Subject: Picking robot for our narrow aisles

Hello,

We run several online-order warehouses and look after the machines ourselves. Our pickers spend most of a shift walking. We want a mobile picking robot with an arm. It should fetch stock totes from the racks, move single items into customers' totes, and put the stock back. It can't turn round in an aisle, so it must be able to drive in any direction.

Aisles are 1.0 m clear, with racks on both sides. Totes stand two deep, short end to the aisle, on shelves from 0.4 to 2.3 m high. They are Euro containers, 600 x 400 x 200 mm, up to 30 kg filled. The robot should work on six orders at once and carry up to 240 kg of totes in all. Single items weigh up to 2 kg.

It may be 2.2 m long and, when travelling, 3.6 m high. Our mezzanine allows 900 kg, load included. We need at least 1.3 m/s on the flat, and no more than 5 s from the lowest rack shelf to the highest. Floor slabs can differ by 5 mm across the machine's width. The halls are dry and full of cardboard dust, at 5 to 35 °C. People use the same aisles, so ISO 3691-4 applies.

Our chargers give 48 V and 100 A, and we'd like four hours of picking between charges. Our own fitters should be able to change a worn part or a failed drive on site with ordinary tools.

We would take 100 a year and can pay about 90,000 euros each.

I assume you have what any builder of handling machines has: an assembly hall, a weld shop, and suppliers for moulding, forging, machining, castings, rubber, sheet metal, profiles, printing, coating and electronics.

Regards,
Head of warehouse engineering

The designer's answer:

**What the aisle allows**

Two totes deep in a 1.0 m aisle decides most of this. From the aisle's centre, the front tote's rim is at 500 mm and the second one's at 1100 mm. An arm that picks straight from the racks would have to work in the gap over each tote, more than a metre in. So I bring the stock tote to the arm.

Six order totes stand in a fixed tower at the rear. In front of it a carriage with two bays rides up and down. One bay takes an order tote from the tower, the other a stock tote from either rack, and the arm on the carriage works between them. Eight totes of 30 kg make the 240 kg.

Forks under the stock tote would have to carry 30 kg in the second row, its centre 1.4 m out. That is 294 N × 1.03 m = 300 N·m beyond the carriage's side. Pulling the tote along its shelf needs only about 120 N at a friction of 0.4, so I pull.

**Standing and driving**

Steered wheel modules need a second motor and a turning ring at each corner. Four 200 mm mecanum wheels on fixed axles move in any direction with four equal drives, so the fitters stock one kind. At an estimated 550 kg empty, the robot weighs 790 kg loaded. Accelerating at 1.5 m/s² takes 1185 N, or 30 N·m a wheel. The 750 W gearmotors give 43 N·m and turn fast enough for 1.5 m/s. Each axle has two 6306 bearings 49 mm apart. The outer one carries 1.9 times the wheel's load, so its housing reaches into the hub.

Four rigid wheels would lose grip on uneven slabs, so the front pair sits in a rocker that swings 1 degree each way, or 12 mm across the track. Elastomer springs steady it against the tower's sway. On a 5 mm step they shift about 0.6 kN from one front wheel to the other.

The track is 702 mm. Sideways at 1.5 m/s² the robot would tip with its centre of mass at 351 × 9.81 / 1.5 = 2300 mm. With the carriage's 214 kg at 2.9 m and all the rest put as high as 1.5 m, the centre is at 1.9 m. The controller holds sideways driving to that 1.5 m/s². That leaves a factor of only 2300 / 1900 = 1.2 against tipping, so the robot may travel only with the carriage down, where the centre is at (214 × 0.6 + 576 × 1.5) / 790 = 1.3 m. With it up, the safety controller holds the wheels to a creep of 0.3 m/s, which costs some time. Stopped dead at that speed, the robot can raise its centre by no more than 300² / (2 × 9810) = 4.6 mm, and to tip it takes √(1900² + 351²) − 1900 = 32 mm. The wheels may go faster only while a switch at the mast's foot and the lift's encoder both report the carriage down. If the power fails, the wheels' spring brakes grip with no ramp. Even with the carriage down the robot tips sideways from 351 × 9.81 / 1300 = 2.6 m/s², so the brakes' torque must be limited to stay below that, by a figure still to be worked out.

The base is welded from laser-cut steel plate, with the battery low in the middle. Steel is cheap there, and its weight helps.

**The mast and lift**

A 32 mm screw 2.7 m long whirls near 15.1 × 10⁷ × 27 / 2700² = 560 rpm. With a 20 mm lead, 0.6 m/s needs 1800 rpm. Two steel-cord toothed belts, 30 mm wide, have no such limit. They run from one cross shaft, so both sides rise together.

The lift is rated at 2.1 kN. That carries 214 kg: two totes, an item, and about 150 kg for carriage and arm. At 0.6 m/s it takes 1260 W from a 1.5 kW motor. The 10 N·m brake, through 20:1 and the 40.7 mm pulley radius, holds 4.9 kN.

The load hangs about 630 mm ahead of the rails. The guide blocks are 330 mm apart, so each takes 2.1 × 0.63 / (2 × 0.33) = 2.0 kN, against a rating of 38.7 kN. Each front post sees 0.66 kN·m. Its 5 × 160 mm web alone would take that at 31 MPa, or at most three times that, 93 MPa, at the edge of a screw hole, where 6063-T6 yields at 170 MPa.

The front posts are aluminium extrusions. The profile gives a rail seat, a closed cell that hides the belt's return run, and screw ports in one piece. One section serves both sides when turned end for end. Folded steel posts would need no die, but they would be heavier and need added parts for each of those jobs. Shelves are folded 3 mm aluminium, 435 mm apart.

**Getting hold of the totes**

For order totes, a 400 mm wide blade just above the carriage's floor reaches below the tote's skirt and draws it in by 488 mm. Low ramped stops hold totes on their shelves. The lift rises a little to tip the tote over them. The hook's belt drive gives 220 N against the 120 N of drag.

For stock totes, a two-stage telescope lies flush in the floor. Each stage moves 350 mm either way, and a pinion between two racks doubles the stroke. A trolley on it carries an oval suction pad that flips over to serve the other side. The pad reaches 325 + 700 + 110 = 1135 mm from the centre. The second tote's end wall lies 10 mm behind its rim, at 1110 mm, which leaves 25 mm. Telescope and trolley each pull 250 N. At 0.8 bar below ambient the 170 × 40 mm pad could hold about 500 N. The flip drive has 4 N·m, far more than a 0.27 kg pad asks.

The second row has a catch. The stages hang 62 mm below the floor, so the carriage stands 65 mm higher to pass over the rack's shelf. It draws the tote to the front row, lets go, sinks level and draws again.

**The arm**

Stretched out, the cup is 1.04 m from the shoulder, and 2 kg there needs 20 N·m. The shoulder's strain wave unit gives 64 N·m, which leaves 44 N·m, or 9 kg of arm at half a metre. Swivel and elbow use the same unit. At the wrist, 2 kg on 415 mm is 8 N·m against 14 N·m, which leaves 6 N·m, or 4 kg of tool joint at 150 mm. Forearm roll and tool roll have that smaller unit too.

Six joints from two module sizes keep spares few. Five of the housings are investment cast in A356, since a barrel with a flared neck would waste most of a block. The forearm roll's has no neck and is turned. Links are turned or milled from 6061. Caps are printed in nylon, which needs no mould.

**Where the price decides**

At 100 robots a year I pay for tools only where they save parts: a few extrusion dies, wax tools for two housings and one vacuum-forming tool for the deck's fairing. Most of the rest is laser-cut sheet, sawn box tube and turned or milled bar. The carriage is welded from 6061 tube, which also keeps the lifted mass down. Motors, reducers, rails, racks, belts, wheels, scanners and drives are bought.

**Power, cables and stopping**

A 48 V, 80 Ah battery feeds the drives through two contactors in series. Computers and pumps are fed ahead of them, so a stop doesn't drop the vacuum. Two energy chains climb behind the front posts' closed cells, pass over rollers and come down to the carriage. A steel rope in each weights the hanging side. A flat cable in rolling loops follows the trolley, and the arm's cores run through its hollow joints.

Two safety scanners have their axes 12 mm outside the skins at opposite corners, so each sees along a flank and across an end. With the front safety edge and three stop buttons they act on a safety controller. Wheel and idler bearings are sealed against dust.

**Building and repairing it**

The chassis is welded first, then the posts and lift shaft go on. Wheel modules, electrics, covers and belts follow. The carriage is built on a bench, hung on its blocks and shimmed to the rails, because welding won't hold that gauge. Shelves, chains, arm and totes come last. A wheel drive or a belt comes off with hexagon keys and spanners. In the arm, bonded cable tubes tie the shoulder and elbow joints to the upper arm, so these are changed as one unit.

**Check against the brief**

- Aisle 1.0 m: met, 884 mm over the scanner brackets.
- Length 2.2 m: met, 1933 mm over button and scanner plug.
- Travelling height 3.6 m: met, 3214 mm. With the carriage up, the arm works above that.
- 900 kg loaded: 790 kg by estimate, to be weighed.
- Rack shelves 0.4 to 2.3 m: met, the floor travels from 330 to 2630 mm.
- Second row: reach met while the robot stands within 25 mm of the aisle's middle. There is only one stock bay, so a tote in front must first be put in a free place elsewhere; whether each aisle keeps one is an open question to the buyer. The stages clear the rack's shelf by 3 mm and the pad clears the tote's rim band by 3 mm, so sag and levelling are to be tested. On a 5 mm floor step the tilt alone takes 5 × 1110 / 702 = 7.9 mm, so there the second row is missed. The pad's flip axis must sit lower on the trolley, with its hose led clear of the gear there, and the carriage stand higher, by amounts to be worked out with the sag and the tote's skirt.
- Six orders, 240 kg: met by layout; a loaded trial is still due.
- 2 kg items: torque met if the arm keeps to its weight. The 32 mm cup could hold π × 16² × 0.08 = 64 N against the item's 20 N; leaky packaging is to be tried. In a stock tote, the end under the carriage's side rail needs the tool leaned, so grip there is to be tested.
- 1.3 m/s: met by rating, 1.5 m/s with the carriage down.
- Lift in 5 s: 1.87 m at 0.6 m/s and the lowest 30 mm at the 0.1 m/s creep near the buffer take 3.4 s plus ramps, to be tested.
- 5 mm floor steps: within the rocker's swing; grip to be tested. Second row not met on them.
- Four hours: 80 % of 3.84 kWh allows 770 W on average, to be tested.
- 48 V, 100 A charging: socket, fuse and contactor are rated for it. For an 80 Ah battery that is a fast charge, so its life at that current is to be tested.
- Dust and 5 to 35 °C: to be tested.
- ISO 3691-4: missed for want of a catch on the carriage, the rest to be assessed. One brake holds the lift and nothing catches the carriage if shaft or gearbox fails, so fitters must prop it. The carriage must get a spring-applied catch on each rail that closes at every stop and whenever it sinks too fast; force and room are to be worked out. The 214 kg already use up the lift's 2.1 kN, so its drive must be rated for the catches' weight as well.
- Repair on site: to be tried with the fitters.
- 90,000 euros: not costed. Sheet, tube, shared joint modules and few tools serve it.

**What comes next**

The model that follows has neither the catches nor the trolley's new heights yet, and all three steps hold up its release:

1. Size and draw the rail catches, then drop a loaded carriage into them.
2. Settle the wheel brakes' torque, then try hard sideways stops, at speed with the carriage down and at a creep with it up.
3. Settle the trolley's heights and try the second row on a 5 mm step.

design.py (build123d, millimetres) builds the pieces and their assembly, and ends with product, the parts list, where each made piece names the folder of its shop programs. Its other words: bodies: what moves as one, the first standing still; joins: how the copies of a body hold; joints: a tree, each at 0 in the pose drawn; stops: copies that meet at the end of a range; couples: gears, screws, belts and cables; rolls: how it runs on the floor; cables: drawn only; order: each copy with the way it comes from, and how far; show: about six seconds of the product at work; along: threaded on before the wire is fixed; bends: pressed aside as the other moves; carries: the load of its use; yearly: how many are made in a year; spec: the ratings, loads, sizes and flows of such a product; drives: what moves each axis; tools: tool points with their payload. Part 1 of 7:

FILE: design.py
"""Omnidirectional tote robot with a six-shelf tower, a lifting two-bay carriage and a suction arm.

x runs forward from the mast's front face, y to the robot's left, z up from the floor.
"""

import math
from contextlib import contextmanager
from functools import cache
from typing import NamedTuple

from build123d import *


SIDES = (-1, 1)  # right, left
CLEAR = {2: 2.4, 2.5: 2.9, 3: 3.4, 4: 4.5, 5: 5.5, 6: 6.6, 8: 9, 10: 11, 12: 13.5}  # ISO 273 clearance holes
PITCH = {2: 0.4, 2.5: 0.45, 3: 0.5, 4: 0.7, 5: 0.8, 6: 1, 8: 1.25, 10: 1.5, 12: 1.75}  # ISO 261 coarse threads
FINE_PITCH = 1  # lamps, cups and hose fittings
LEAD_IN = 0.5
PRESS, BEARING_PRESS = 0.03, 0.012  # interference of press fits; of bearing rings
BOND = 0.1  # play of seats that are bonded with retaining compound

# ---------------------------------------------------------------- base
HALF_WIDTH = 390
SKIN_T = 5
SKIN_Y = HALF_WIDTH - SKIN_T
TAIL_X, FRONT_X = -505, 1300
BELLY_Z, DECK_Z, UPSTAND_Z, TAIL_Z = 28, 238, 348, 205
BELLY_T, DECK_T, PLATE_T, HEAVY_T = 6, 2, 8, 12
FRAME_Z0, FRAME_Z1 = BELLY_Z + BELLY_T, DECK_Z - DECK_T
SPAR_Y0 = 297
SPAR_Y1 = SPAR_Y0 + PLATE_T
SEAMS_X = (50, 950)
SEAM_GAP, SEAM_SCREW_DX, SEAM_SCREWS_Z = 1, 15, (55, 80, 185, 210)
OUTRIGGER_W, OUTRIGGER_WALL, OUTRIGGER_R = 60, 6, 8
PAD_Z = DECK_Z - HEAVY_T
PAD_FRONT_X = SEAMS_X[0] + OUTRIGGER_W / 2
PAD_SCREWS_X = (-460, -140)
TAIL_WALL_X, BULKHEADS_X = -304, (-132, 310)
WINDOW_Y, WINDOW_Z, WINDOW = 170, 150, (140, 110)  # cable ways in the bulkheads
BAY_FRONT_X, BAY_Z, COVER_T = -35, 324, 2  # electronics bay under the lowest shelf
COVER_SCREWS_X = (-470, -270, -70)
DECK_SCREWS_X = (150, 400, 650, 900, 1150)
FAIRING_X0, FAIRING_X1, FAIRING_T, FAIRING_SLOPE = 82, 1210, 2, 4  # its flanks run 4 for 1 of rise
FLANK = ((0, 0), (0.25, 0.2), (0.75, 0.8), (1, 1))  # shares of a flank's run and rise: it blends at foot and top
HUMP_X0, HUMP_X1, HUMP_Y0, HUMP_Y1, HUMP_H = 520, 1170, 55, 285, 7
CROWN_X1, CROWN_H, RIDGE_X0, RIDGE_X1, RIDGE_HALF, RIDGE_H = 800, 14, 150, 490, 75, 10
CORNER_SCREWS_Z = (60, 200)
TRAY_T, TRAY_FRONT_X, TRAY_SCREW_Y = 4, -105, 270
TRAY_Z = FRAME_Z1 + TRAY_T
NUMBER_X, NUMBER_Z, NUMBER_TOP, NUMBER_BOTTOM, NUMBER_H, NUMBER_T = 495, 182, 250, 180, 94, 3
STRIP_X0, STRIP_X1, STRIP_W, STRIP_H = -70, 1055, 14, 6
BUMPER_DEPTH, BUMPER_Z, BUMPER_H, BUMPER_HALF, BUMPER_SCREWS_Y = 46, 46, 40, 378, (-280, -140, 0, 140, 280)
STOP_BUTTON_Y, NOSE_BUTTON = 220, (190, 290)  # y and z of the one on the nose
KEY_SWITCH = (-110, 295)  # y, z on the tail plate
NOSE_X0, NOSE_X1, NOSE_FRONT_Y, NOSE_Z0, LIP_Z, LIP_T = 1218, 1338, 240, 165, 338, 12
SHEET_T = 3  # nose, shelves, roof, floors and brackets
BEND_R = {2: 2, 3: 4}  # inside radius, by thickness
NOSE_ANGLE = math.degrees(math.atan2(NOSE_X1 - NOSE_X0, HALF_WIDTH - NOSE_FRONT_Y))
NOSE_SCREW_Y, LIP_BEVEL = 270, 7
LIP_SCREW_X, LIP_SCREWS_Y = 1236, (-300, -100, 100, 300)
NOSE_CABLE_X, NOSE_LIGHT_Z = 1277, 308
PORT_Y, PORT_Z, PORT_W, PORT_H = -170, 275, 56, 80
LIGHT_L, LIGHT_H, LIGHT_T, LIGHT_SCREW = 150, 48, 10, 66
SCANNER_W, SCANNER_H, SCANNER_Z, SCANNER_SCREW, SCANNER_WALL_Z = 70, 48, 194, 24, 215
SCANNER_Y = HALF_WIDTH + 12  # the scanners' axes stand outside the skins, so that each sees along a flank and across an end
SCANNER_REAR_X, SCANNER_FRONT_OUT, CORNER_BRACKET_Y, SCANNER_LEAD = -375, 42, 348, (288, 179)

# ---------------------------------------------------------------- wheels; along an axle, 0 is the spar's inner face
WHEEL_R, REAR_AXLE_X, FRONT_AXLE_X = 100, -200, 1165
WHEEL_W, WHEEL_MID, ARCH_R, RIM_R = 74, 54, 103, 94
ROLLERS, ROLLER_R, ROLLER_END_R, ROLLER_L, ROLLER_PIN = 10, 17, 12, 74, 8
DISC_T, DISC_NOTCHES, DISH_R, DISH_DEPTH, DISC_SCREW_R, DISC_SCREWS = 3, 8, 58, 1.5, 31, 8
HUB_RECESS_D, HUB_END, HUB_BACK_D, HUB_BACK_DEPTH = 46, 75, 86, 12
AXLE_D, AXLE_STUB_D, AXLE_STUB_END, AXLE_COLLAR = 30, 20, -86, (-29, 1)
AXLE_KEYS = [(8, 7, 40, 51, AXLE_D), (6, 6, 28, -68, AXLE_STUB_D)]  # DIN 6885: width, height, length, middle, shaft
WHEEL_BEARING = (30, 72, 19)  # 6306; the outer one takes 1.9 times the wheel's load, and lasts 20 000 hours
HOUSING_D, HOUSING_L, HOUSING_PILOT, HOUSING_NOSE, HOUSING_BOLT_R = 116, 51, 82, 23, 50  # its nose reaches into the hub
WHEEL_END_PLAY = 0.3  # of the outer rings, between the housing's lip and the motor's pilot
WHEEL_MOTOR_END = -272
ROCKER_BAY, ROCKER_TOP, ROCKER_SWING = 85, 170, 1  # half length, height and degrees of the front axle's rocker
PIVOT_D, PIVOT_BUSH_D, PIVOT_COLLAR, PIVOT_PLAY = 20, 25, 4, 0.5
KEEPER_L, KEEPER_W, KEEPER_T, KEEPER_SCREW, KEEPER_BITE = 60, 20, 5, 18, 4  # axle holder after DIN 15058
SEAT_L, SEAT_W, SPRING_D, SPRING_L, SPRING_SQUEEZE = 60, 50, 40, 30, 0.3  # the rocker's springs and their seats
ROCKER_HALF = ROCKER_BAY - PIVOT_COLLAR - PIVOT_PLAY
ROCKER_STOP_Z = WHEEL_R + SPAR_Y1 * math.sin(math.radians(ROCKER_SWING)) + (ROCKER_TOP - WHEEL_R) * math.cos(math.radians(ROCKER_SWING))

# ---------------------------------------------------------------- mast
POST_X0, POST_Y0, POST_WEB_Y, POST_TOP, POST_WALL = -160, 335, 380, 3052, 4
POST_BOX_X0, POST_BOX_X1 = -122, -66  # the closed cell that hides the belt's return run
REAR_POST_X0, REAR_POST_X1, REAR_POST_TOP = -500, -380, 3115
PORT_CORE, PORT_BOSS = 6.8, 15  # M8 screw ports
THREAD_BAND_T, FRONT_BAND_X, REAR_BAND_X = 8, (-107, -86), (-404, -388)  # the inner wall is thicker where it is tapped
FRONT_PORTS = [(-113, 344), (-113, 375)]
REAR_PORTS = [(-491, 344), (-491, 376), (-389, 376)]
EAR_X, EAR_Z, EAR_R, EAR_CHIN_Z = -52, 3106, 108, 3090
RAIL_X, RAIL_Z0, RAIL_L = -33, 250, 2765
RAIL_W, RAIL_H, BLOCK_TOP, BLOCK_W, BLOCK_L, BLOCK_HOLES = 28, 26, 45, 60, 97.4, 40  # size 30 profile rail
FACE_SCREWS_Z = [310 + 80 * k for k in range(35)]
*RAIL_SCREWS_Z, TOP_STOP_Z = FACE_SCREWS_Z
TOP_STOP_W, TOP_STOP_Y0, TOP_BUFFER_D, TOP_BUFFER_H, TOP_BUFFER_Y = 30, 318, 20, 15, 328
TIE_SHELVES, TIE_RISE, TIE_H, TIE_SCREW_Y, TIE_SCREW_DZ, TIE_BAND_T, TAIL_SCREW_Z = (1, 3, 5), 100, 160, 360, 55, 10, 330  # plates across the rear posts, behind the totes
SHOE_Y0, SHOE_X1, SHOE_LOW_Z, SHOE_TOP, SHOE_SCREW_X, SHOE_SCREWS_Z, SHOE_FEET = 310, 3, 272, 338, -100, (262, 322), [(-100, 318), (-20, 318)]
SIDE_LEDGE_W, SIDE_LEDGE_H = 40, 25
SHELVES, SHELF_Z, SHELF_PITCH = 6, 363, 435
SHELF_X0, SHELF_X1, SHELF_HALF, SHELF_WALL, SHELF_LIP = -424, -40, 310, 125, 30
FLARE_X, FLARE_L, FLARE_ANGLE, FLARE_Z = -58, 30, 15, 12  # the walls' front ends lead the tote in
CATCH_X, CATCH_H, CATCH_RAMP_X, CATCH_Y, CATCH_W, CATCH_SCREW = -24, 3, -4, 245, 60, (18, -11)  # ramped stops keep the tote on its shelf, 10 ahead of its base
SHELF_SCREWS_X, SHELF_SCREW_Z = (-396, -94), 70
TOTE_L, TOTE_W, TOTE_H, TOTE_X = 600, 400, 200, -214  # Euro container
ROOF_X1, ROOF_Z, ROOF_HALF, ROOF_DROP, ROOF_SCREWS_X, ROOF_SCREW_Z = -20, 3130, 330, 48, (-396, -100), 3100
CHEEK_SCREWS, CHEEK_PIN_RISE = [(-100, 2975), (-100, 3030)], 13
CHEEK_PIN_D, CHEEK_PIN_L = 5, 12  # a spring pin over each screw takes the belt's pull, and keeps the idler square
TOP_CAMERA_Z, CAMERA_SCREW = 3104, 22
MAST_LIGHT_X, MAST_LIGHT_Z, LIGHT_PLATE_L, LIGHT_PLATE_H = -265, 2147, 234, 120
LIGHT_PLATE_SCREW_Y, LIGHT_PLATE_END_X, LIGHT_PLATE_SCREW_DZ = 353, -153, 40
CHAIN_Y, CHAIN_W, CHAIN_H, CHAIN_PITCH, CHAIN_WALL = 356, 38, 26, 40, 1.5  # energy chain
SADDLE_X, SADDLE_Z, CHAIN_R, CHAIN_START_Z, CHAIN_LOOP_Z = -38, 3095, 105, 2000, 1560
SADDLE_SCREW_R, SADDLE_SCREW_ANGLES, SADDLE_LUG_SCREW = 77, (32, 110, 155), (-79, 3099)
CHAIN_ROLLER_R, CHAIN_ROLLER_FLANGE_R, CHAIN_ROLLER_PATH_R, CHAIN_ROLLER_ANGLES = 12, 16, 78, range(12, 180, 39)
ROPE_D, ROPE_LANE, DIVIDER_LANE, CABLE_LANE = 16, -8.7, 0.9, 9.8  # across the chain, from its middle
CHAIN_FOOT_SCREWS, CHAIN_BRACKET_H = (12, 30), 9  # screws from the chain's ends
POST_CABLE_X, POST_CABLE_Z, POST_CABLE_D = -440, (285, 2058, 3050), 24
GROMMET_BORE, GROMMET_LIP, GROMMET_BEAD = 18, 1.5, 0.6
LIMIT_SWITCH_X = -79  # the switches sense the lift plate, 3 away
FINAL_SWITCHES_Z, SLOW_SWITCHES_Z = (290, 2992), (385, 2897)  # the plate's edge passes their middle 5 before each buffer; 100 before it, from where the lift creeps at 100 mm/s

# ---------------------------------------------------------------- lift
LIFT_X, LIFT_SHAFT_Z, IDLER_Z, LIFT_SHAFT_D, LIFT_SHAFT_HALF = -36, 165, 3110, 30, 377
LIFT_TEETH, LIFT_PITCH, LIFT_PULLEY_R, BELT_T = 32, 8, 40, 2  # HTD 8M
TOOTH_W, TOOTH_H = 0.64, 0.42  # an HTD tooth, in pitches
BELT_Y, BELT_W, PULLEY_FLANGE_R, PULLEY_HUB_Y = 357, 30, 44, 322
LIFT_PULLEY_HUB = BELT_Y - BELT_W / 2 - 2 - PULLEY_HUB_Y
LIFT_KEY, LIFT_KEY_Y, LIFT_KEYWAY_Y = (8, 7, 45), 348, (25, 135)  # DIN 6885
LIFT_UNIT_BOLTS, LIFT_UNIT_HOLE, LIFT_UNIT_T, LIFT_UNIT_TURN = 117, 16, 13, 45  # UCFL206
GEARBOX_HALF, GEARBOX_W, GEARBOX_BOLT = 60, 55, 45
IDLER_BEARING, IDLER_OFFSET, IDLER_FLAT, IDLER_FLAT_TURN = (25, 47, 12), 4, 13.5, 45  # 6005 on an eccentric axle that tensions the belt
IDLER_SLIDE, IDLER_END_PLAY = 0.02, 0.5  # the bearings are pressed into the idler and slide on the axle, whose bolts clamp none of their rings
LIFT_DOWN, LIFT_UP = -440, 1860
ROPE_TOP = SADDLE_Z + LIFT_DOWN  # the ballast in the energy chain never comes onto the rollers
BUFFER_X, BUFFER_Y = 48, 355

# ---------------------------------------------------------------- carriage
CAR_X0, CAR_X1, CAR_HALF = LIFT_X + LIFT_PULLEY_R + BELT_T, 1188, 375
CAR_Z0, FLOOR_Z, CAR_TOP = 702, 770, 1225
TUBE, TUBE_WIDE, TUBE_WALL, TUBE_R = 40, 50, 4, 5
CAR_IN, CAR_MID_Y, SILL_Z, HEAD_Z = CAR_HALF - TUBE, CAR_HALF - TUBE / 2, FLOOR_Z - SHEET_T, CAR_TOP - TUBE
DIVIDER_X = 545
CAR_POSTS_X = (CAR_X0 + TUBE_WIDE / 2, DIVIDER_X, CAR_X1 - TUBE_WIDE / 2)
FLAT_H, FRONT_SILL_H, JOIST_W, JOIST_Y, MID_CROSS_X = 20, 35, 25, 128, 660
BED_Z = CAR_Z0 + FLAT_H
BLOCKS_Z, LIFT_PLATE_T, LIFT_TAB_Z = (760, 1090), 12, 1140
SHIM_T, SHIM_X0, SHIM_X1 = 2, POST_BOX_X1 + 2, CAR_X0 - BELT_T  # the lift plates are milled back after welding, and shimmed to the rails' gauge
CORNER_POST_X = CAR_X0 + TUBE_WIDE - TUBE / 2
BARRIER_AT = (20, 830)  # a light barrier between the lift plates sees a tote that is half way out of the tower
ANCHOR_Z, ANCHOR_L, ANCHOR_W, ANCHOR_H, ANCHOR_SCREW_X, ANCHOR_SCREW_DZ = 925, 128, 44, 20, -8, 32
BELT_CLAMP_T, BELT_CLAMP_SCREWS = 5, [(x, y) for x in (-48, -16, 16, 48) for y in (-18, 18)]  # the screws stand 1 off both edges of the belt
PANEL_HALF, PANEL_Z0, PANEL_Z1, PANEL_SCREWS_Z = 368, 765, 1182, (830, 1145)
APRON_Z, APRON_NOTCH_Z, APRON_NOTCH_Y, APRON_SCREWS_Y, APRON_SCREW_Z = 697, 730, (180, 270), (-300, 0, 300), 749
FLOOR_SCREWS_X, FRONT_FLOOR_SCREWS_Y, LEDGE_X0 = (130, 660), (-280, 0, 280), 100
GUIDE_X, GUIDE_L, GUIDE_END, GUIDE_Y, GUIDE_H = 320, 340, 50, 284, 8  # keep the order tote in its bay when the robot shifts sideways
LAMP_X, LAMP_CABLE_X = 1158, 1110
LED_L, LED_SCREW, BAYS_X = 380, 170, (285, 860)
UNDER_TRAY_SCREWS_Y = (-300, -80, 80, 300)
SILL_MID_Z = (CAR_Z0 + FLOOR_Z) / 2
CAR_CABLE_Y, SILL_CABLE_Z = 316, 730

# order tote hook
MINI_W, MINI_H, MINI_TOP, MINI_BLOCK_W, MINI_BLOCK_L, MINI_HOLES = 15, 10, 16, 32, 58.8, 25  # size 15 miniature rail
HOOK_X, HOOK_STROKE, HOOK_TIP_X, HOOK_PLATE_T = 550, 500, 466, 6
HOOK_TIP_H, HOOK_W, HOOK_ROOT_W, HOOK_TAPER_X = 29, 400, 70, 535  # the wide blade steers a tote whose load lies to one side
GLIDES, GLIDE_D, GLIDE_H, GLIDE_STEM = [(520, s * 170) for s in SIDES], 12, 1.8, 5
SENSOR_D, SENSOR_L, SENSOR_GAP, HOOK_FLAG_Y = 12, 40, 2, -102  # home sensors, M12 x 1
HOOK_RAIL_SCREWS_X = [70 + 80 * k for k in range(7)]
HOOK_STOP_L, HOOK_STOP_H, HOOK_RAIL_L = 12, 10, 558
HOOK_STOPS_X = (HOOK_X - HOOK_STROKE - (MINI_BLOCK_L + HOOK_STOP_L) / 2, HOOK_X + (MINI_BLOCK_L + HOOK_STOP_L) / 2)
HOOK_BELT_Y, HOOK_BELT_W, HOOK_BELT_L, HOOK_MOTOR_X = 45, 15, 1300, 642
HOOK_TEETH, HOOK_PITCH, HOOK_PULLEY_R = 20, 5, 15.35  # HTD 5M
HOOK_IDLER_X = HOOK_MOTOR_X - (HOOK_BELT_L - HOOK_TEETH * HOOK_PITCH) / 2
HOOK_CLAMP_X, HOOK_CLAMP_L, HOOK_CLAMP_H, HOOK_CLAMP_DY, HOOK_MOTOR_Y, HOOK_IDLER_Y = 588, 34, 10, 12, 19, 57
HOOK_PLATE_Z = BED_Z + MINI_TOP
HOOK_PULLEY_Z = HOOK_PLATE_Z - HOOK_CLAMP_H + HOOK_PULLEY_R
HOOK_FLAG_Z = HOOK_PLATE_Z + HOOK_PLATE_T / 2
HOOK_Z, FIN_T, FIN_HALF, FIN_SCREW, BRACKET_T = FLOOR_Z + 2, 8, 24, 15, 6
GEARMOTOR_D, GEARMOTOR_SHAFT, GEARMOTOR_PILOT, GEARMOTOR_FLANGE_T, GEARMOTOR_SCREWS = 42, 10, 24, 4, (26, 11)
GEARMOTORS = {"Hook": (125, 33), "Telescope": (125, 15.5), "Trolley": (125, 18), "Flip": (90, 22)}  # body and shaft lengths

# stock tote extractor; across it, 0 is its centre line
EXTRACTOR_X, CHANNEL_WALL, SLIDE_W, SLIDE_H, STAGE_L, STAGE_STROKE = 850, 4, 12, 20, 740, 350
TROUGH_HALF = 103
STAGE_1_HALF = TROUGH_HALF - CHANNEL_WALL - SLIDE_W
STAGE_2_HALF = STAGE_1_HALF - CHANNEL_WALL - SLIDE_W
STAGE_TOP, STAGE_1_Z, STAGE_1_WEB_Z, STAGE_2_Z, SLIDE_1_Z, SLIDE_2_Z = 769, 708, 730, 746.4, 717, 758
SLIDE_SCREWS_Y, RACK_SCREWS_Y = (-300, -100, 100, 300), (-330, -165, 0, 165, 330)
MODULE, PINION_TEETH, GEAR_TEETH, RACK_W, RACK_H, RACK_L, BACKLASH = 1, 22, 70, 10, 10, 728, 0.1
MESH_PLAY, LEDGE_H, LEDGE_W, LIP_W = 0.2, 2, 3, 1.5  # extruded ledges and lips locate slides and drive rack; each mesh stands 0.2 wide
DOUBLER_X, DOUBLER_Z, DRIVE_PINION_Z, DRIVE_RACK_H, TROLLEY_RACK_X = -59.5, 726 + MESH_PLAY, 741, 15, 53
DOUBLER_SHOULDER, DOUBLER_THREAD = 12, 11  # lengths of the ISO 7379 screw that the doubling pinion turns on
DOUBLER_BORE, DOUBLER_FLANGE = 8.06, (15, 1)  # the pinion's ISO 3547 flanged bush
RUNNER_H, STAGE_FLAG = 12, (-150, 740)  # y and z of the screw that the telescope's home sensor sees
STAGE_SENSOR_X = -STAGE_1_HALF - 5 - SENSOR_GAP  # the sensor's face, off that screw's head
RIBBON_X, RIBBON_Y, RIBBON_W, RIBBON_T, RIBBON_HOLE = 32, 12, 20, 0.6, 24  # the trolley's flat cable, three high-flex layers of 19 cores, rolls between the stages
RIBBON_LIE, RIBBON_DROP = 0.7, 2.1  # from its middle to the walls that it rolls on, and to the trolley plate
TROLLEY_Y, TROLLEY_HALF, TROLLEY_T, TROLLEY_SIDE = 325, 40, 6, 66
TROLLEY_RAIL_SCREWS_Y = [-320 + 80 * k for k in range(9)]
STAGE_FLOOR_Z = STAGE_2_Z + CHANNEL_WALL
DRIVE_RACK_Z = DRIVE_PINION_Z + PINION_TEETH * MODULE / 2 + MESH_PLAY - MODULE + DRIVE_RACK_H
TROLLEY_Z = STAGE_FLOOR_Z + MINI_TOP
GEAR_Z = STAGE_FLOOR_Z + RACK_H - MODULE + GEAR_TEETH * MODULE / 2
FLIP_Z, FLIP_BAR_D, FLIP_JOURNAL, FLIP_BUSH_D, FLIP_BEARER_X, FITTING_L = 836, 24, 12, 14, 18, 21
PAD_L, PAD_W, PAD_BACK, PAD_REACH = 170, 40, 70, 110  # it meets the tote's end wall between skirt and rim band
PAD_NECK, PAD_SEAT, BANJO_L = 18, 9, 28  # its square neck lies in a slot of the flip bar, so far from the axis
PUMP_SHELF_Z, PUMP_SHELF_X1, PUMP_SHELF_HALF, PAD_PUMP_X = GEAR_Z + 22, 190, 30, 132


# ---------------------------------------------------------------- arm
class Joint(NamedTuple):
    """One size of joint module. Its axis is z, the reducer's flange seats on z = 0, and the motor lies below."""

    name: str
    ratio: int
    r: float  # housing radius
    length: float  # housing, seat to end shield
    neck: float  # barrel axis to the output face that the neck stands on
    spigot: float  # diameter of the hub that the neck slides over
    hub: float  # its height
    flange: float  # the reducer: flange diameter
    flange_t: float
    flange_pcd: float
    screws: int  # in the flange, and in the output
    body: float
    depth: float
    nose: float
    out_z: float
    out_d: float
    out_pcd: float
    shaft: float  # hollow input shaft: outside, bore, end face, end diameter, bolt circle, thread
    bore: float
    in_z: float
    in_d: float
    in_pcd: float
    in_m: float
    stator: float  # the motor: outside, air gap diameter, stack, its upper face, end windings
    gap: float
    stack: float
    stack_z: float
    winding: float
    rotor_bore: float
    hollow: float  # bore of the rotor shaft
    brake: float  # brake length
    bearing: tuple


LARGE = Joint("20", 120, 45, 90, 72, 80, 14, 90, 7, 84, 12, 64, 23.5, 70, 20, 64, 50, 30, 21, -30.5, 33, 27, 3, 70, 51, 10, -40, 5, 40, 33, 20, (40, 52, 7))
SMALL = Joint("14", 100, 35, 70, 52, 62, 12, 70, 6, 64, 8, 46, 28.5, 50, 16, 44, 34, 20, 14, -35.5, 26, 21, 2, 50, 38, 8, -39.5, 4, 30, 26, 11, (30, 37, 4))
SHIELD_T, CAP_H, CAP_WALL, STANDOFF_H, STANDOFF_R, BOARD_R, BOARD_BORE, BOARD_NOTCH_R, BOARD_T = 8, 30, 2, 12, 26, 29.5, 19, 5, 1.6
STANDOFF_STUD, PLUG_X, PLUG_H = 4, 19, 24  # the cables meet the board's plugs so far from the axis and over the end shield
MOTOR_LEAD, BRAKE_LEAD, MOTOR_LEAD_ANGLE = 2.5, 1.5, 216
BUS_SLOT, MOTOR_SLOT, MOTOR_SLOT_ANGLE = (14, 9), (11, 6), 205  # the plugs of the made-up leads pass these
PILOT_H, PILOT_PLAY, RING_GAP = 0.7, 0.04, 1.4  # each link is centred on its reducer's output; the output's encoder ring lies so far under the board
NECK_SCREWS, OUTPUT_FLOOR, SHAFT_TAIL, SHAFT_WEB = 6, 6, 5, 4
TUBE_FLANGE_W, TUBE_FLANGE_T = 4, 2  # it sets the cable tube square to the output
ARM_X, ARM_Y, ARM_Z = DIVIDER_X, 150, CAR_TOP
UPPER_ARM_L, UPPER_ARM_T, FOREARM_L, TOOL_L = 230, 35, 395, 415
WRIST_LINK_L, WRIST_LINK_T, WRIST_LINK_STEP, WRIST_POCKET_W, WRIST_POCKET_Z = 130, 22, 8.5, 42, 12
WRIST_COVER_SCREWS = [(x, y) for x in (20, WRIST_LINK_L - 20) for y in (-26, 26)]
ARM_POCKET_L, ARM_POCKET_W, ARM_COVER_H, SKIRT_WALL = 127, 60, 7, 2.5
ARM_CABLE_Z = 1165  # where the arm's cable enters the divider post
ARM_COVER_SCREWS = [(x, y) for x in (UPPER_ARM_L - 125, UPPER_ARM_L - 5) for y in (-36, 36)]
SWIVEL, SHOULDER_LEAN, ELBOW_BEND, WRIST_BEND = 20, 52, 96, 107
CAN_R, CAN_SPIGOT_L, CAN_SEAT_D, CAN_SCREWS = 37, 22, 71, 4
FOREARM_D, FOREARM_SPIGOT_L = 82, 25
PEDESTAL_FLANGE_R, PEDESTAL_FLANGE_T, PEDESTAL_SCREW_R, ARM_CABLE_D = 57, 10, 48, 20
TOOL_FLANGE_H, TOOL_HEAD_H, TOOL_SCREW_R, WAND_D, WAND_BORE, WAND_SEAT, CUP_D, CUP_H = 14, 64, 27, 14, 9, 22, 32, 30
FILTER_Z = 26
HOSE_ON_ELBOW = [(-58, 0, -30), (-40, -42, -38), (15, -58, -43), (110, -52, -43), (230, -46, -43), (330, -48, -43)]
HOSE_ON_WRIST = [(0, 46, -38), (-50, 20, -45), (-75, -50, -50)]
HOSE_ON_TOOL = [(0, 90, -70), (10, 55, -15), (44, 10, 0), (35, -50, 0), (10, -100, 12)]

# bought boxes: length, width, height, screw; and where they stand
UNITS = {"Battery": (480, 470, 180, 6), "Wheel drive": (160, 110, 42, 4), "Lift drive": (180, 110, 48, 4), "Converter": (150, 90, 40, 4),
         "Contactor": (60, 56, 70, 4), "Main fuse": (80, 36, 38, 4), "Braking resistor": (170, 50, 30, 4), "Navigation computer": (190, 140, 55, 4),
         "Safety controller": (110, 100, 65, 4), "Vision computer": (190, 140, 50, 4), "Carriage drive": (180, 120, 40, 4),
         "Vacuum pump": (150, 80, 58, 4), "Valve block": (80, 56, 40, 4), "Pad pump": (80, 50, 45, 4), "Charge fuse": (80, 36, 38, 4),
         **dict.fromkeys(("Converter fuse", "Carriage fuses", "Arm fuse", "Terminal block"), (40, 36, 30, 4))}
UNIT_FOOT, UNIT_FOOT_T = 14, 4
ON_BELLY = [("Battery", 625, 0, 0), ("Wheel drive", 985, 0, 90), ("Lift drive", 180, 170, 0), ("Braking resistor", 180, 262, 0),
            ("Converter", 175, -240, 0), ("Contactor", 100, -130, 90), ("Contactor", 175, -130, 90), ("Main fuse", 255, -130, 90), ("Converter fuse", 288, -235, 90),
            ("Contactor", 985, -170, 0), ("Charge fuse", 985, -250, 0)]
ON_TRAY = [("Navigation computer", -218, 170, 0), ("Wheel drive", -225, -200, 0), ("Safety controller", -400, 40, 0), ("Carriage fuses", -365, -180, 0)]
UNDER_FLOOR = [("Converter", 220, -235, 0), ("Arm fuse", 352, -215, 0), ("Terminal block", 352, -290, 0), ("Carriage drive", 500, -235, 0),
               ("Vision computer", 211, 235, 0), ("Valve block", 384, 235, 0), ("Vacuum pump", 535, 235, 0)]
GROMMETS = {"Tray": (POST_CABLE_D, GROMMET_BORE, TRAY_T), "Deck": (POST_CABLE_D, GROMMET_BORE, DECK_T), "Floor": (POST_CABLE_D, GROMMET_BORE, SHEET_T),  # hole, bore, wall
            "Post": (POST_CABLE_D, 21.5, POST_WALL), "Sill": (20, 16, TUBE_WALL), "Hose": (12, 8, TUBE_WALL), "Lamp": (10, 6, TUBE_WALL)}
STOP_BOARD, STOP_BOARD_AT, STOP_BOARD_INSET = (110, 80), (-225, -20), 5


# ================================================================ sketch and feature helpers
UP = (Align.CENTER, Align.CENTER, Align.MIN)
DOWN = (Align.CENTER, Align.CENTER, Align.MAX)
CUT = Mode.SUBTRACT
CENTRE = [(0, 0)]


def polar(r, angle, x=0, y=0):
    return x + r * math.cos(math.radians(angle)), y + r * math.sin(math.radians(angle))


def ring(r, count, start=0, x=0, y=0):
    return [polar(r, start + 360 * k / count, x, y) for k in range(count)]


def corners(dx, dy, x=0, y=0):
    return [(x + i * dx, y + j * dy) for i in SIDES for j in SIDES]


def mirrored(half):
    """A closed outline from its half on the positive side of the first axis."""
    return [*half, *((-p[0], *p[1:]) for p in reversed(half))]


def facing(origin, normal, x_dir=None):
    return Plane(origin=origin, z_dir=normal, x_dir=x_dir)


def level_plane(z):
    return Plane.XY.offset(z)


def outline(points, plane=Plane.XY, corner=fillet):
    """A polygon; a third number rounds that corner."""
    turning = sum(p[0] * q[1] - q[0] * p[1] for p, q in zip(points, [*points[1:], points[0]]))
    with BuildSketch(plane) as sketch:
        Polygon(*(p[:2] for p in (points if turning > 0 else points[::-1])), align=None)
        for p in points:
            if len(p) > 2:
                corner(sketch.vertices().sort_by_distance((*p[:2], 0))[0], p[2])
    return sketch.sketch


def half_section(points):
    """A turned section of (radius, z) about z; a third number chamfers that corner."""
    return outline(points, Plane.XZ, chamfer)


def folded(points, t, plane):
    """The section of a sheet whose outer face follows the points, with the metal on its left."""
    path, r = [Vector(p) for p in points], BEND_R[t]
    lefts = [(b - a).normalized().rotate(Axis.Z, 90) for a, b in zip(path, path[1:])]
    near, far = [points[0]], [tuple(path[0] + lefts[0] * t)[:2]]
    for p, a, b in zip(path[1:], lefts, lefts[1:]):
        turns_left = a.cross(b).Z > 0
        near.append((p.X, p.Y, r + t * turns_left))
        far.append((*tuple(p + (a + b) * (t / (1 + a.dot(b))))[:2], r + t * (not turns_left)))
    return outline([*near, points[-1], tuple(path[-1] + lefts[-1] * t)[:2], *far[::-1]], plane)


def box_section(w, h, wall, r, plane):
    with BuildSketch(plane) as sketch:
        RectangleRounded(w, h, r)
        RectangleRounded(w - 2 * wall, h - 2 * wall, r - wall, mode=CUT)
    return sketch.sketch


def block(x0, x1, y0, y1, z0, z1, mode=Mode.ADD):
    with Locations(((x0 + x1) / 2, (y0 + y1) / 2, (z0 + z1) / 2)):
        Box(abs(x1 - x0), abs(y1 - y0), abs(z1 - z0), mode=mode)


def rod(d, z0, z1, mode=Mode.ADD):
    with Locations((0, 0, (z0 + z1) / 2)):
        Cylinder(d / 2, abs(z1 - z0), mode=mode)


def through(d, points=CENTRE, plane=Plane.XY):
    with Locations(plane), Locations(*points):
        Hole(d / 2, depth=POST_TOP)


def sunk(d, depth, points=CENTRE, plane=Plane.XY):
    """Flat holes that go so deep under the plane."""
    with Locations(plane), Locations(*points):
        Cylinder(d / 2, depth, align=DOWN, mode=CUT)


def drilled(d, depth, points=CENTRE, plane=Plane.XY):
    """Blind holes that end in the drill's point."""
    sunk(d, depth, points, plane)
    with Locations(plane.offset(-depth)), Locations(*points):
        Cone(0, d / 2, d / 2 / math.tan(math.radians(59)), align=DOWN, mode=CUT)


def tapped(m, depth, points=CENTRE, plane=Plane.XY):
    """Blind threads, with the core hole three pitches deeper."""
    drilled(m - PITCH[m], depth + 3 * PITCH[m], points, plane)
    sunk(m, depth, points, plane)


def countersunk(m, depth, points, plane):
    """Holes for ISO 10642 heads."""
    sunk(CLEAR[m], depth, points, plane)
    with Locations(plane), Locations(*points):
        Cone(0, 1.12 * m, 1.12 * m, align=DOWN, mode=CUT)


def radial(r, z, count, start=0):
    """Planes that touch a cylinder about z, facing out."""
    return [facing((*polar(r, a), z), (*polar(1, a), 0)) for a in (start + 360 * k / count for k in range(count))]


def keyway_floor(w, middle, shaft_d):
    """The floor of a DIN 6885 seat on the +x side of a shaft along z."""
    return facing((shaft_d / 2 - KEY_DEPTH[w], 0, middle), (1, 0, 0), (0, 0, 1))


def keyway(w, length, middle, shaft_d):
    with BuildSketch(keyway_floor(w, middle, shaft_d)) as sketch:
        SlotOverall(length, w)
    return sketch.sketch


KEY_DEPTH, KEY_RISE = {6: 3.5, 8: 4}, {6: 2.8, 8: 3.3}  # DIN 6885: into the shaft, into the hub


def keyed_bore(d, w, z0, z1):
    rod(d, z0, z1, CUT)
    block(0, d / 2 + KEY_RISE[w], -w / 2, w / 2, z0, z1, CUT)


# hole patterns that two pieces share
HOUSING_BOLTS = ring(HOUSING_BOLT_R, 4, 45)
KEEPER_Z = PIVOT_D / 2 - KEEPER_BITE + KEEPER_W / 2
KEEPER_SCREWS = [(s * KEEPER_SCREW, KEEPER_Z) for s in SIDES]
LIFT_UNIT_HOLES = ring(LIFT_UNIT_BOLTS / 2, 2, LIFT_UNIT_TURN, LIFT_X, LIFT_SHAFT_Z)
GEARBOX_BOLTS = corners(GEARBOX_BOLT, GEARBOX_BOLT)
SADDLE_SCREWS = [polar(SADDLE_SCREW_R, a, SADDLE_X, SADDLE_Z) for a in SADDLE_SCREW_ANGLES] + [SADDLE_LUG_SCREW]
CHAIN_ROLLERS = [polar(CHAIN_ROLLER_PATH_R, a, SADDLE_X, SADDLE_Z) for a in CHAIN_ROLLER_ANGLES]
IDLER_BOLT = (LIFT_X + IDLER_OFFSET, IDLER_Z)
CHEEK_PINS = [(x, z + CHEEK_PIN_RISE) for x, z in CHEEK_SCREWS]
SHELF_TOPS = [SHELF_Z + k * SHELF_PITCH for k in range(SHELVES)]
TIES_Z = [SHELF_TOPS[k] + TIE_RISE for k in TIE_SHELVES]
TIE_SCREWS = [(s * TIE_SCREW_Y, k * TIE_SCREW_DZ) for s in SIDES for k in (-1, 0, 1)]
TAIL_SCREWS = [(s * TIE_SCREW_Y, TAIL_SCREW_Z) for s in SIDES]
SHOE_SCREWS = [(SHOE_SCREW_X, z) for z in SHOE_SCREWS_Z]
CATCH_SCREWS = [(s * CATCH_SCREW[0], CATCH_SCREW[1]) for s in SIDES]
DECK_SCREWS = [(x, s * (SPAR_Y0 + PLATE_T / 2)) for x in DECK_SCREWS_X for s in SIDES]
BLOCK_SCREWS = [p for z in BLOCKS_Z for p in corners(BLOCK_HOLES / 2, BLOCK_HOLES / 2, RAIL_X, z)]
ANCHOR_SCREWS = [(ANCHOR_SCREW_X, ANCHOR_Z + k * ANCHOR_SCREW_DZ) for k in (-1, 0, 1)]
MINI_SCREWS = corners(MINI_HOLES / 2, MINI_HOLES / 2)
GEARMOTOR_HOLES = corners(*GEARMOTOR_SCREWS)
LIGHT_HOLES = [(s * LIGHT_SCREW, 0) for s in SIDES]
CAMERA_HOLES = [(s * CAMERA_SCREW, 0) for s in SIDES]
LED_HOLES = [(s * LED_SCREW, 0) for s in SIDES]
PORT_HOLES = corners(PORT_W / 2 + 7, PORT_H / 2)
STOP_BOARD_HOLES = corners(STOP_BOARD[0] / 2 - STOP_BOARD_INSET, STOP_BOARD[1] / 2 - STOP_BOARD_INSET)
PEDESTAL_SCREWS = ring(PEDESTAL_SCREW_R, 4, 45)
BOARD_HOLES = ring(STANDOFF_R, 3, 60)
TRAY_CABLE_HOLES, DECK_CABLE_HOLES = [(SCANNER_REAR_X, -240), (REAR_AXLE_X, -95), (REAR_AXLE_X + 30, -95)], [(NOSE_CABLE_X, s * WINDOW_Y) for s in SIDES]
CHAIN_FRONT_X, CHAIN_BACK_X, CHAIN_FIXED_X = SADDLE_X + CHAIN_R, SADDLE_X - CHAIN_R, REAR_POST_X1 + CHAIN_H / 2
WING_L = (HALF_WIDTH - NOSE_FRONT_Y) / math.cos(math.radians(NOSE_ANGLE))
NOSE_LIGHTS = [facing(((NOSE_X0 + NOSE_X1) / 2, s * (HALF_WIDTH + NOSE_FRONT_Y) / 2, NOSE_LIGHT_Z), (*polar(1, s * NOSE_ANGLE), 0), (*polar(1, s * NOSE_ANGLE + 90), 0)) for s in SIDES]


def unit_holes(name):
    length, width = UNITS[name][:2]
    return corners((length + UNIT_FOOT) / 2, width / 2 - 10)


def unit_screws(units, m):
    """Where the screws of size m that hold these boxes go into the plate under them."""
    return [tuple(Vector(x, y) + Vector(p).rotate(Axis.Z, turn))[:2] for name, x, y, turn in units if UNITS[name][3] == m for p in unit_holes(name)]


def shifted(points, x, y):
    return [(u + x, v + y) for u, v in points]


# ================================================================ base: plates are drawn flat, in the robot's own x and z, or y and z
def make_belly_plate():
    wide = [(STRIP_X0, SPAR_Y1), (STRIP_X0, SKIN_Y), (STRIP_X1, SKIN_Y), (STRIP_X1, SPAR_Y1)]
    left = [(TAIL_WALL_X, SPAR_Y1), *wide, (FRONT_AXLE_X - ROCKER_BAY, SPAR_Y1)]
    with BuildPart() as plate:
        extrude(outline([*left, *((x, -y) for x, y in reversed(left))]), BELLY_T)
        for m in (4, 6):
            through(m, unit_screws(ON_BELLY, m))
    return plate.part


def make_spar():
    x0, x1, bay0, bay1 = TAIL_X + SKIN_T, FRONT_X - PLATE_T, FRONT_AXLE_X - ROCKER_BAY, FRONT_AXLE_X + ROCKER_BAY
    with BuildPart() as spar:
        extrude(outline([(x0, TAIL_Z), (TAIL_WALL_X - 20, TAIL_Z, 15), (TAIL_WALL_X, FRAME_Z0), (bay0, FRAME_Z0), (bay0, ROCKER_STOP_Z), (bay1, ROCKER_STOP_Z), (bay1, FRAME_Z0),
                         (x1, FRAME_Z0), (x1, FRAME_Z1), (BAY_FRONT_X, FRAME_Z1), (BAY_FRONT_X, BAY_Z, COVER_T), (x0, BAY_Z)]), PLATE_T)
        through(HOUSING_PILOT + 0.4, [(REAR_AXLE_X, WHEEL_R)])
        through(CLEAR[8], shifted(HOUSING_BOLTS, REAR_AXLE_X, WHEEL_R))
        through(LIFT_SHAFT_D + 6, [(LIFT_X, LIFT_SHAFT_Z)])
        through(CLEAR[12], LIFT_UNIT_HOLES)
        through(POST_CABLE_D + 10, [(POST_CABLE_X, POST_CABLE_Z[0])])
        through(5, [(SCANNER_REAR_X + s * SCANNER_SCREW, SCANNER_WALL_Z) for s in SIDES])
        tapped(4, 12, [(x, -PLATE_T / 2) for x in DECK_SCREWS_X], facing((0, FRAME_Z1, 0), (0, 1, 0), (1, 0, 0)))
        tapped(4, 12, [(x, -PLATE_T / 2) for x in COVER_SCREWS_X], facing((0, BAY_Z, 0), (0, 1, 0), (1, 0, 0)))
    return spar.part


def cross_wall(windows, screws_y, pivot=False):
    with BuildPart() as wall:
        block(-SPAR_Y0, SPAR_Y0, FRAME_Z0, FRAME_Z1, 0, PLATE_T)
        if windows:
            with BuildSketch():
                with Locations(*((s * WINDOW_Y, WINDOW_Z) for s in SIDES)):
                    RectangleRounded(*WINDOW, 20)
            extrude(amount=PLATE_T, mode=CUT)
        if pivot:
            through(PIVOT_D, [(0, WHEEL_R)])
            through(6, shifted(KEEPER_SCREWS, 0, WHEEL_R))
        tapped(4, 14, [(s * screws_y, -PLATE_T / 2) for s in SIDES], facing((0, FRAME_Z1, 0), (0, 1, 0), (1, 0, 0)))
    return wall.part


def make_tail_wall():
    return cross_wall(False, TRAY_SCREW_Y)


def make_bulkhead():
    return cross_wall(True, TRAY_SCREW_Y)


def make_pivot_bulkhead():
    return cross_wall(True, NOSE_SCREW_Y, pivot=True)


def make_tail_plate():
    with BuildPart() as plate:
        block(-SKIN_Y, SKIN_Y, TAIL_Z, UPSTAND_Z, 0, SKIN_T)
        through(22.3, [KEY_SWITCH])  # IEC 60947 22 mm switch
        through(CLEAR[8], TAIL_SCREWS)
    return plate.part


def make_front_plate():
    with BuildPart() as plate:
        block(-SKIN_Y, SKIN_Y, BELLY_Z, FRAME_Z1, 0, PLATE_T)
        through(6, [(y, BUMPER_Z) for y in BUMPER_SCREWS_Y])
        through(5, [(CORNER_BRACKET_Y + s * SCANNER_SCREW, SCANNER_WALL_Z) for s in SIDES])
        through(12, [(WINDOW_Y, BUMPER_Z), SCANNER_LEAD])  # leads of the safety edge and the scanner
        for s in SIDES:
            tapped(4, 10, [(z, s * PLATE_T / 2) for z in CORNER_SCREWS_Z], facing((s * SKIN_Y, 0, 0), (s, 0, 0), (0, 1, 0)))
    return plate.part


def make_outrigger():
    depth = SKIN_Y - SPAR_Y1
    with BuildPart() as tube:
        extrude(box_section(OUTRIGGER_W, depth, OUTRIGGER_WALL, OUTRIGGER_R, Plane.XY.offset(FRAME_Z0)), PAD_Z - FRAME_Z0)
        sunk(6, OUTRIGGER_WALL, [(s * SEAM_SCREW_DX, z) for s in SIDES for z in SEAM_SCREWS_Z], Plane.XZ.offset(depth / 2))
    return tube.part


def make_mast_pad():
    with BuildPart() as pad:
        block(TAIL_X + SKIN_T, PAD_FRONT_X, SPAR_Y1, SKIN_Y, 0, HEAVY_T)
        with BuildSketch():
            with Locations(*((LIFT_X + s * LIFT_PULLEY_R, BELT_Y) for s in SIDES)):  # the belt's two runs
                RectangleRounded(16, BELT_W + 10, 3)
        extrude(amount=HEAVY_T, mode=CUT)
        through(CLEAR[8], FRONT_PORTS + REAR_PORTS)
        through(8, [(BUFFER_X, BUFFER_Y)])
        through(6, SHOE_FEET)
        tapped(6, 14, [(x, -HEAVY_T / 2) for x in PAD_SCREWS_X], facing((0, SKIN_Y, 0), (0, 1, 0), (1, 0, 0)))
    return pad.part


def make_gearbox_stand():
    half = GEARBOX_HALF + 2
    with BuildPart() as stand:
        extrude(outline([(LIFT_X - half, FRAME_Z0), (LIFT_X + 2 * half, FRAME_Z0), (LIFT_X + half, LIFT_SHAFT_Z + half, 10), (LIFT_X - half, LIFT_SHAFT_Z + half, 10)]), PLATE_T)
        through(LIFT_SHAFT_D + 20, [(LIFT_X, LIFT_SHAFT_Z)])
        through(CLEAR[8], shifted(GEARBOX_BOLTS, LIFT_X, LIFT_SHAFT_Z))
    return stand.part


def make_electronics_tray():
    with BuildPart() as tray:
        block(TAIL_X + SKIN_T + 2, TRAY_FRONT_X, 1 - SPAR_Y0, SPAR_Y0 - 1, 0, TRAY_T)
        through(CLEAR[4], [(x + PLATE_T / 2, s * TRAY_SCREW_Y) for x in (TAIL_WALL_X, BULKHEADS_X[0]) for s in SIDES])
        through(4, unit_screws(ON_TRAY, 4))
        through(3, shifted(STOP_BOARD_HOLES, *STOP_BOARD_AT))
        through(POST_CABLE_D, TRAY_CABLE_HOLES)
    return tray.part


def make_stop_board():
    with BuildPart() as board:
        with BuildSketch():
            RectangleRounded(*STOP_BOARD, 2)
        extrude(amount=BOARD_T)
        through(3.2, STOP_BOARD_HOLES)
    return board.part


def seam_holes(seam, way):
    return [(SEAMS_X[seam] + way * SEAM_SCREW_DX, z) for z in SEAM_SCREWS_Z]


def make_rear_side_plate():
    seam, x = SEAMS_X[0] - SEAM_GAP / 2, REAR_AXLE_X
    with BuildPart() as plate:
        extrude(outline([(TAIL_X, UPSTAND_Z), (TAIL_X, TAIL_Z + 45, 30), (TAIL_X + 38, TAIL_Z, 20), (x - 125, TAIL_Z, 15), (x - 112, 130), (x, 130), (x + 60, 55), (x + 105, 55), (x + 130, BELLY_Z),
                         (seam, BELLY_Z), (seam, DECK_Z), (0, DECK_Z, 35), (0, UPSTAND_Z)]), SKIN_T)
        through(2 * ARCH_R, [(x, WHEEL_R)])
        through(CLEAR[6], seam_holes(0, -1) + [(x, PAD_Z + HEAVY_T / 2) for x in PAD_SCREWS_X])
        through(CLEAR[8], [(RAIL_X, RAIL_SCREWS_Z[0])])
    return plate.part


def make_middle_side_plate():
    with BuildPart() as plate:
        block(SEAMS_X[0] + SEAM_GAP / 2, SEAMS_X[1] - SEAM_GAP / 2, BELLY_Z, DECK_Z, 0, SKIN_T)
        through(CLEAR[6], seam_holes(0, 1) + seam_holes(1, -1))
    return plate.part


def make_front_side_plate():
    with BuildPart() as plate:
        block(SEAMS_X[1] + SEAM_GAP / 2, FRONT_X, BELLY_Z, DECK_Z, 0, SKIN_T)
        through(2 * ARCH_R, [(FRONT_AXLE_X, WHEEL_R)])
        block(FRONT_AXLE_X - RIM_R, FRONT_AXLE_X + RIM_R, 0, WHEEL_R, 0, SKIN_T, CUT)
        through(CLEAR[6], seam_holes(1, 1))
        through(CLEAR[4], [(FRONT_X - PLATE_T / 2, z) for z in CORNER_SCREWS_Z])
    return plate.part


def make_number_plate():
    with BuildPart() as plate:
        extrude(outline(mirrored([(NUMBER_BOTTOM / 2, -NUMBER_H / 2, 12), (NUMBER_TOP / 2, NUMBER_H / 2, 5)])), NUMBER_T)
    return plate.part


def make_rub_strip():
    with BuildPart() as strip:
        with BuildSketch(Plane.YZ):
            RectangleRounded(STRIP_W, STRIP_H, 1)
        extrude(amount=STRIP_X1 - STRIP_X0)
    return strip.part


def make_deck():
    left = [(BAY_FRONT_X + COVER_T, SPAR_Y1 - 1), (PAD_FRONT_X + 1, SPAR_Y1 - 1, 2), (PAD_FRONT_X + 1, SKIN_Y - 0.5), (FRONT_X, SKIN_Y - 0.5)]
    with BuildPart() as deck:
        extrude(outline([*left, *((p[0], -p[1], *p[2:]) for p in reversed(left))]), DECK_T)
        through(CLEAR[4], DECK_SCREWS)
        through(CLEAR[4], [(FRONT_AXLE_X + ROCKER_BAY + PLATE_T / 2, s * NOSE_SCREW_Y) for s in SIDES])
        through(POST_CABLE_D, DECK_CABLE_HOLES)
    return deck.part


def swell(x0, x1, y0, y1, h, nose):
    """A raised field on z = 0, which runs out over `nose` toward the front."""
    with BuildPart() as field:
        for run, rise in FLANK:
            less, front = run * FAIRING_SLOPE * h, run * nose
            with BuildSketch(level_plane(rise * h)):
                with Locations(((x0 + less + x1 - front) / 2, (y0 + y1) / 2)):
                    RectangleRounded(x1 - front - x0 - less, y1 - y0 - 2 * less, 60 - less)
        loft()
    return field.part

def fairing_form():
    """What the fairing's underside lies on: a ridge at the back, and two humps with a crown each."""
    step = FAIRING_SLOPE * HUMP_H + 5
    with BuildPart() as form:
        block(FAIRING_X0, FAIRING_X1, 0.5 - SKIN_Y, SKIN_Y - 0.5, -FAIRING_T, 0)
        add(swell(RIDGE_X0, RIDGE_X1, -RIDGE_HALF, RIDGE_HALF, RIDGE_H, 40))
        for y0, y1 in ((HUMP_Y0, HUMP_Y1), (-HUMP_Y1, -HUMP_Y0)):
            add(swell(HUMP_X0, HUMP_X1, y0, y1, HUMP_H, 100))
            with Locations((0, 0, HUMP_H)):
                add(swell(HUMP_X0 + step, CROWN_X1, y0 + step, y1 - step, CROWN_H - HUMP_H, 110))
    return form.part


def make_deck_fairing():  # its crowns stay under the lowered carriage
    form = fairing_form()
    with BuildPart() as fairing:
        with Locations((0, 0, FAIRING_T)):
            add(form)
        add(form, mode=CUT)
        through(CLEAR[5], DECK_SCREWS)  # wide, so that it can grow with heat
    return fairing.part


def make_side_ledge():
    """Closes the gap behind the rear side plate's upper edge; drawn on the left."""
    x0, x1 = REAR_POST_X1 + 1, POST_X0 - 1
    with BuildPart() as ledge:
        extrude(folded([(SKIN_Y, UPSTAND_Z - SIDE_LEDGE_H), (SKIN_Y, UPSTAND_Z), (SKIN_Y - SIDE_LEDGE_W, UPSTAND_Z)], COVER_T, Plane.YZ), (x1 - x0) / 2, both=True)
    return ledge.part


def make_bay_cover():
    x1, top = BAY_FRONT_X + COVER_T, BAY_Z + COVER_T
    with BuildPart() as cover:
        extrude(folded([(x1, DECK_Z), (x1, top), (TAIL_X + SKIN_T + 1, top)], COVER_T, Plane.XZ), SPAR_Y1 + 4, both=True)
        through(CLEAR[4], [(x, s * (SPAR_Y0 + PLATE_T / 2)) for x in COVER_SCREWS_X for s in SIDES])
    return cover.part


def make_nose():
    plan = [(NOSE_X0, -HALF_WIDTH), (NOSE_X1, -NOSE_FRONT_Y), (NOSE_X1, NOSE_FRONT_Y), (NOSE_X0, HALF_WIDTH)]
    step = WING_L / 2 - (NOSE_X1 - FRONT_X - 5) / math.sin(math.radians(NOSE_ANGLE))  # where a wing drops past the deck's edge
    with BuildPart() as nose:
        extrude(folded(plan, SHEET_T, Plane.XY.offset(NOSE_Z0)), LIP_Z - NOSE_Z0)
        for s, wing in zip(SIDES, NOSE_LIGHTS):
            with Locations(wing):
                block(-s * step, s * WING_L, -LIP_Z, DECK_Z - NOSE_LIGHT_Z, -SHEET_T, 0, CUT)
            sunk(3, SHEET_T, LIGHT_HOLES, wing)
            sunk(10, SHEET_T, plane=wing)
        front = Plane.YZ.offset(NOSE_X1)
        block(NOSE_X1 - SHEET_T, NOSE_X1, PORT_Y - PORT_W / 2, PORT_Y + PORT_W / 2, PORT_Z - PORT_H / 2, PORT_Z + PORT_H / 2, CUT)
        sunk(3, SHEET_T, shifted(PORT_HOLES, PORT_Y, PORT_Z), front)
        sunk(22.3, SHEET_T, [NOSE_BUTTON], front)  # IEC 60947 22 mm button
    return nose.part


def make_nose_back():
    foot_x = FRONT_AXLE_X + ROCKER_BAY + PLATE_T / 2
    half = HALF_WIDTH - SHEET_T / math.sin(math.radians(NOSE_ANGLE)) - SHEET_T / math.tan(math.radians(NOSE_ANGLE))  # where it meets the wings
    with BuildPart() as back:
        extrude(folded([(LIP_SCREW_X + 10, LIP_Z), (NOSE_X0, LIP_Z), (NOSE_X0, DECK_Z), (foot_x + 9, DECK_Z)], SHEET_T, Plane.XZ), half, both=True)
        for s in SIDES:
            for z0, z1 in ((DECK_Z, DECK_Z + 3 * SHEET_T), (LIP_Z - 3 * SHEET_T, LIP_Z)):
                block(NOSE_X0, NOSE_X1, s * (NOSE_SCREW_Y + 45), s * HALF_WIDTH, z0, z1, CUT)
        sunk(CLEAR[4], SHEET_T, [(foot_x, s * NOSE_SCREW_Y) for s in SIDES], Plane.XY.offset(DECK_Z + SHEET_T))
        sunk(3, SHEET_T, [(LIP_SCREW_X, y) for y in LIP_SCREWS_Y], Plane.XY.offset(LIP_Z))
    return back.part


def make_nose_lip():
    left = [(NOSE_X1 + 3, NOSE_FRONT_Y + 1, 30), (NOSE_X0 - 6, HALF_WIDTH + 12, 8)]
    with BuildPart() as lip:
        extrude(outline([*left, *((x, -y, r) for x, y, r in reversed(left))]), LIP_T)
        chamfer(lip.faces().sort_by(Axis.Z)[-1].edges(), LIP_BEVEL)
        countersunk(3, LIP_T, [(LIP_SCREW_X, y) for y in LIP_SCREWS_Y], Plane.XY.offset(LIP_T))
    return lip.part
